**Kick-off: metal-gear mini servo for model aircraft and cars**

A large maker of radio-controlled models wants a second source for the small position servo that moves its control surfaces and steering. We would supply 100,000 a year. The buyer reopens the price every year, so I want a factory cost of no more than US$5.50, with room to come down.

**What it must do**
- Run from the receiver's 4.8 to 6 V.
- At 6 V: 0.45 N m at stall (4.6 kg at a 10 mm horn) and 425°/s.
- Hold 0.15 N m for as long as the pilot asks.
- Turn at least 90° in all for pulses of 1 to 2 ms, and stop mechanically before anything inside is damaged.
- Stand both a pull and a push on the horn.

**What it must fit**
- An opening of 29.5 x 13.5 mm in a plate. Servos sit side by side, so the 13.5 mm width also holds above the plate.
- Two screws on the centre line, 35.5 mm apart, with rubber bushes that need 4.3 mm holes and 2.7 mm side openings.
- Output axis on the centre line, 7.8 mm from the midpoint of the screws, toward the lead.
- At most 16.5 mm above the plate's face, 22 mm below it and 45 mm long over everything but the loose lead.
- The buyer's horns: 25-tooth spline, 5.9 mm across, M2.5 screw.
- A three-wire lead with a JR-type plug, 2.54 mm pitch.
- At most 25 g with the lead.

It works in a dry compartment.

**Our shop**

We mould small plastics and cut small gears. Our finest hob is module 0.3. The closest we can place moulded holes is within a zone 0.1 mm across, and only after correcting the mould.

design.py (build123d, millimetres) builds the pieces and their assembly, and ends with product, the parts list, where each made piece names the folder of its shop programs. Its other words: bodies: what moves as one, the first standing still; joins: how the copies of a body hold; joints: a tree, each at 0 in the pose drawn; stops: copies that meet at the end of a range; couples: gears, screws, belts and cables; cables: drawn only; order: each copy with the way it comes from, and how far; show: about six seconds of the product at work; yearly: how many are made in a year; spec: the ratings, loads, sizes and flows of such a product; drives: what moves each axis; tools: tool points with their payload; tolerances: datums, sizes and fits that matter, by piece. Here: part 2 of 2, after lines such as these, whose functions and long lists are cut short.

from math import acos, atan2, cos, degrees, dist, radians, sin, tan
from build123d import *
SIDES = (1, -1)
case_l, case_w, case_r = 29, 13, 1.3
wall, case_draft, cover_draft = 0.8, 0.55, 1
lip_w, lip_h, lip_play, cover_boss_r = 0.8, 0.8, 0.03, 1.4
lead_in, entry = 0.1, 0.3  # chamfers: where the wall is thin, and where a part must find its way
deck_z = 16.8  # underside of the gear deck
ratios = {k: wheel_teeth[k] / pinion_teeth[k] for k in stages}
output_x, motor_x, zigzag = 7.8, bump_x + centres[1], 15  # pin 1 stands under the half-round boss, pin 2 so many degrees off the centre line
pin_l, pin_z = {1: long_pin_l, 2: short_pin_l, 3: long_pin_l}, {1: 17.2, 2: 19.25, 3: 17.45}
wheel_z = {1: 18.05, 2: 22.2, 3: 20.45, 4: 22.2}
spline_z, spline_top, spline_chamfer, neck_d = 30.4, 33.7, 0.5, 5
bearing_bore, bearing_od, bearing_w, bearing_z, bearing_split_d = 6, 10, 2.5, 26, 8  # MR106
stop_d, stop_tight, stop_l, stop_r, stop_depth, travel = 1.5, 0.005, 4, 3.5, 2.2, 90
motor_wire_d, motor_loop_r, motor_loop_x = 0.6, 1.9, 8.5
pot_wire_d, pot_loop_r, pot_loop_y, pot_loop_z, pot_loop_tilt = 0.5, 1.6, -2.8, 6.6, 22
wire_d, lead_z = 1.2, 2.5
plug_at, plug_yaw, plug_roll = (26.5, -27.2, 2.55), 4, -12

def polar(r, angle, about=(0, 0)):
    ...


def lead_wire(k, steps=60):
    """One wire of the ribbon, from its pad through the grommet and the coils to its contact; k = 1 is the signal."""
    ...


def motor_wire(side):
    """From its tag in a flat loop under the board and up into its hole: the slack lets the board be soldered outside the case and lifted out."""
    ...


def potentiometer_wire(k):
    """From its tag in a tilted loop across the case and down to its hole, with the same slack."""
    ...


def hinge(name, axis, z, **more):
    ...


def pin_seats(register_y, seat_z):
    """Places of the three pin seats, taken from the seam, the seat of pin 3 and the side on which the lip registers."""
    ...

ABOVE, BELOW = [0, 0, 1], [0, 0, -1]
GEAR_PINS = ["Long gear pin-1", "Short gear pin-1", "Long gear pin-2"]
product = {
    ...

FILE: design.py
    # Label and pad are self-adhesive, and the motor has a dab of soft glue. The gears run greased on their hardened pins; the grease is left out
    "joins": [
        ["First wheel-1", "First pinion-1", "press"], ["Second wheel-1", "Second pinion-1", "press"], ["Third wheel-1", "Third pinion-1", "press"],
        ["Motor pinion-1", "Motor shaft-1", "press"], ["Spline shaft-1", "Output gear-1", "press"],
        ["Stop pin-1", "Output gear-1", "press"], ["Coupling-1", "Output gear-1", "press"], ["Coupling-1", "Potentiometer shaft-1", "press"],
        ["Bearing outer ring-1", "Top cover-1", "press"], ["Pin bush-1", "Top cover-1", "press"], ["Output bush-1", "Middle case-1", "press"],
        *[[pin, "Middle case-1", "press"] for pin in GEAR_PINS],
        ["Motor-1", "Middle case-1", "glue"], ["Motor pad-1", "Bottom cover-1", "glue"], ["Label-1", "Top cover-1", "glue"],
        *[[f"Plug contact-{k}", "Plug housing-1", "snap"] for k in (1, 2, 3)],
    ],
    # The output's range is that between its stops; the usual pulses of 1 to 2 ms use about 100 degrees of it.
    "joints": [
        hinge("output", 4, bearing_z, range=[-travel, travel]),
        hinge("third gear", 3, wheel_z[3]),
        hinge("second gear", 2, wheel_z[2]),
        hinge("first gear", 1, wheel_z[1]),
        hinge("rotor", 0, deck_z),
    ],
    "stops": [{"joint": "output", "at": side * travel, "between": ["Stop pin-1", "Middle case-1"]} for side in SIDES],
    "couples": [
        {"follows": "third gear", "drive": "output", "ratio": -ratios[4], "between": ["Third pinion-1", "Output gear-1"]},
        {"follows": "second gear", "drive": "third gear", "ratio": -ratios[3], "between": ["Second pinion-1", "Third wheel-1"]},
        {"follows": "first gear", "drive": "second gear", "ratio": -ratios[2], "between": ["First pinion-1", "Second wheel-1"]},
        {"follows": "rotor", "drive": "first gear", "ratio": -ratios[1], "between": ["Motor pinion-1", "First wheel-1"]},
    ],
    # Motor x 289 x 64 %, less the drop in bridge and lead: 0.41 N m and 0.15 s for 60 degrees at 4.8 V, 0.52 N m and 0.12 s at 6 V.
    "drives": [{"joint": "output", "by": ["Motor-1", "Motor shaft-1"], "rated": 0.15, "peak": 0.45, "speed": 425, "brake": False}],
    # The payload is the pull on a horn at 10 mm radius, at stall; with no horn fitted it stands on the axis
    "tools": [{"on": "Spline shaft-1", "at": [output_x, 0, spline_top], "payload_kg": 4.6}],
    # Supply: 4.8 to 6 V from the receiver on the red and brown wires (26 AWG), 0.4 A running, 1.3 A at stall, 2.5 A for a moment when reversed at full speed.
    # Command: pulses of 1 to 2 ms on the orange wire, through R1 to the controller U1, which slows the output and ends its travel at 85 degrees either way.
    # Motor: bridge U2 (4 A peak) on the supply, two wires of 30 AWG. U1 backs off in a stall, and cuts the drive when the thermistor beside the can is hot.
    # 3.3 V rail from U3 (250 mA): U1 (5 mA), U2's logic (1 mA), the thermistor and the potentiometer (0.7 mA), whose wiper goes to U1; three wires of 32 AWG.
    # There is no brake or stop button: without pulses the bridge lets the motor coast.
    "cables": [
        *[{"d": wire_d, "finish": colour, "through": lead_wire(k)} for k, colour in ((1, "#f39a2b plastic"), (0, "#dc2420 plastic"), (-1, "#5c2c28 plastic"))],
        *[{"d": motor_wire_d, "finish": colour, "through": motor_wire(side)} for side, colour in ((1, "red plastic"), (-1, "black plastic"))],
        *[{"d": pot_wire_d, "finish": colour, "through": potentiometer_wire(k)} for k, colour in ((1, "red plastic"), (0, "yellow plastic"), (-1, "green plastic"))],
    ],
    # Bush and motor go in from below, then gear 1 from the side and the other gears from above. With its top cover on, the servo is turned over into a nest, its spline on an anvil.
    # A ram on the potentiometer's back presses the coupling onto the output's stub, which centres it; only then is its ear screwed down.
    "order": [
        {"put": ["Middle case-1"]},
        {"put": ["Output bush-1"], "from": BELOW, "travel": 18},
        {"group": "motor", "steps": [{"put": ["Motor-1", "Motor shaft-1"]}, {"put": ["Motor pinion-1"], "from": ABOVE, "travel": 4}]},
        {"put": ["@motor"], "from": BELOW, "travel": 18},
        {"group": "gear 1", "steps": [{"put": ["First wheel-1"]}, {"put": ["First pinion-1"], "from": ABOVE, "travel": 3}]},
        {"put": ["@gear 1"], "from": [-1, 0, 0], "travel": 12},
        {"put": GEAR_PINS, "from": ABOVE, "travel": 10},
        {"group": "gear 3", "steps": [{"put": ["Third wheel-1"]}, {"put": ["Third pinion-1"], "from": ABOVE, "travel": 4}]},
        {"put": ["@gear 3"], "from": ABOVE, "travel": 10},
        {"group": "gear 2", "steps": [{"put": ["Second wheel-1"]}, {"put": ["Second pinion-1"], "from": BELOW, "travel": 4}]},
        {"put": ["@gear 2"], "from": ABOVE, "travel": 10},
        {"group": "output", "steps": [{"put": ["Output gear-1"]}, {"put": ["Stop pin-1"], "from": BELOW, "travel": 10},
                                      {"put": ["Spline shaft-1"], "from": ABOVE, "travel": 8}]},
        {"put": ["@output"], "from": ABOVE, "travel": 14},
        {"group": "top", "steps": [{"put": ["Top cover-1"]}, {"put": ["Pin bush-1"], "from": BELOW, "travel": 12},
                                   {"put": ["Bearing outer ring-1", "Bearing inner ring-1"], "from": BELOW, "travel": 12}]},
        {"put": ["@top"], "from": ABOVE, "travel": 18},
        {"group": "sensor", "steps": [{"put": ["Potentiometer-1", "Potentiometer shaft-1"]}, {"put": ["Coupling-1"], "from": ABOVE, "travel": 5}]},
        {"put": ["@sensor"], "from": BELOW, "travel": 20},
        {"put": ["Potentiometer screw-1"], "from": BELOW, "travel": 16},
        {"put": ["Control board-1", "Grommet-1"], "from": BELOW, "travel": 6},
        {"group": "bottom", "steps": [{"put": ["Bottom cover-1"]}, {"put": ["Motor pad-1"], "from": ABOVE, "travel": 6}]},
        {"put": ["@bottom"], "from": BELOW, "travel": 8},
        {"put": [f"Case screw-{k}" for k in (1, 2, 3, 4)], "from": BELOW, "travel": 25},
        {"put": ["Label-1"], "from": ABOVE, "travel": 6},
        {"group": "plug", "steps": [{"put": ["Plug housing-1"]}, {"put": [f"Plug contact-{k}" for k in (1, 2, 3)], "from": [*polar(-1, plug_yaw), 0], "travel": 15}]},
        {"put": ["@plug"], "from": ABOVE, "travel": 10},
    ],
    "show": [{"move": {"output": angle}, "seconds": seconds} for angle, seconds in ((40, 0.8), (-40, 1.2), (85, 1.4), (-85, 1.8), (0, 1))],
    "tolerances": {
        "Middle case": pin_seats(case_w / 2 - wall - lip_play, {k: pin_z[k] + entry for k in pin_z}),
        "Top cover": pin_seats(case_w / 2 - wall, {k: pin_z[k] + pin_l[k] - entry for k in pin_z}),
    },
    # The mass includes the lead, about 2 g; the watts are those of running.
    "spec": {"grams": 22, "volts": 6, "watts": 2.4, "loads": [{"joint": "output", "newton_metres": 0.45}]},
}
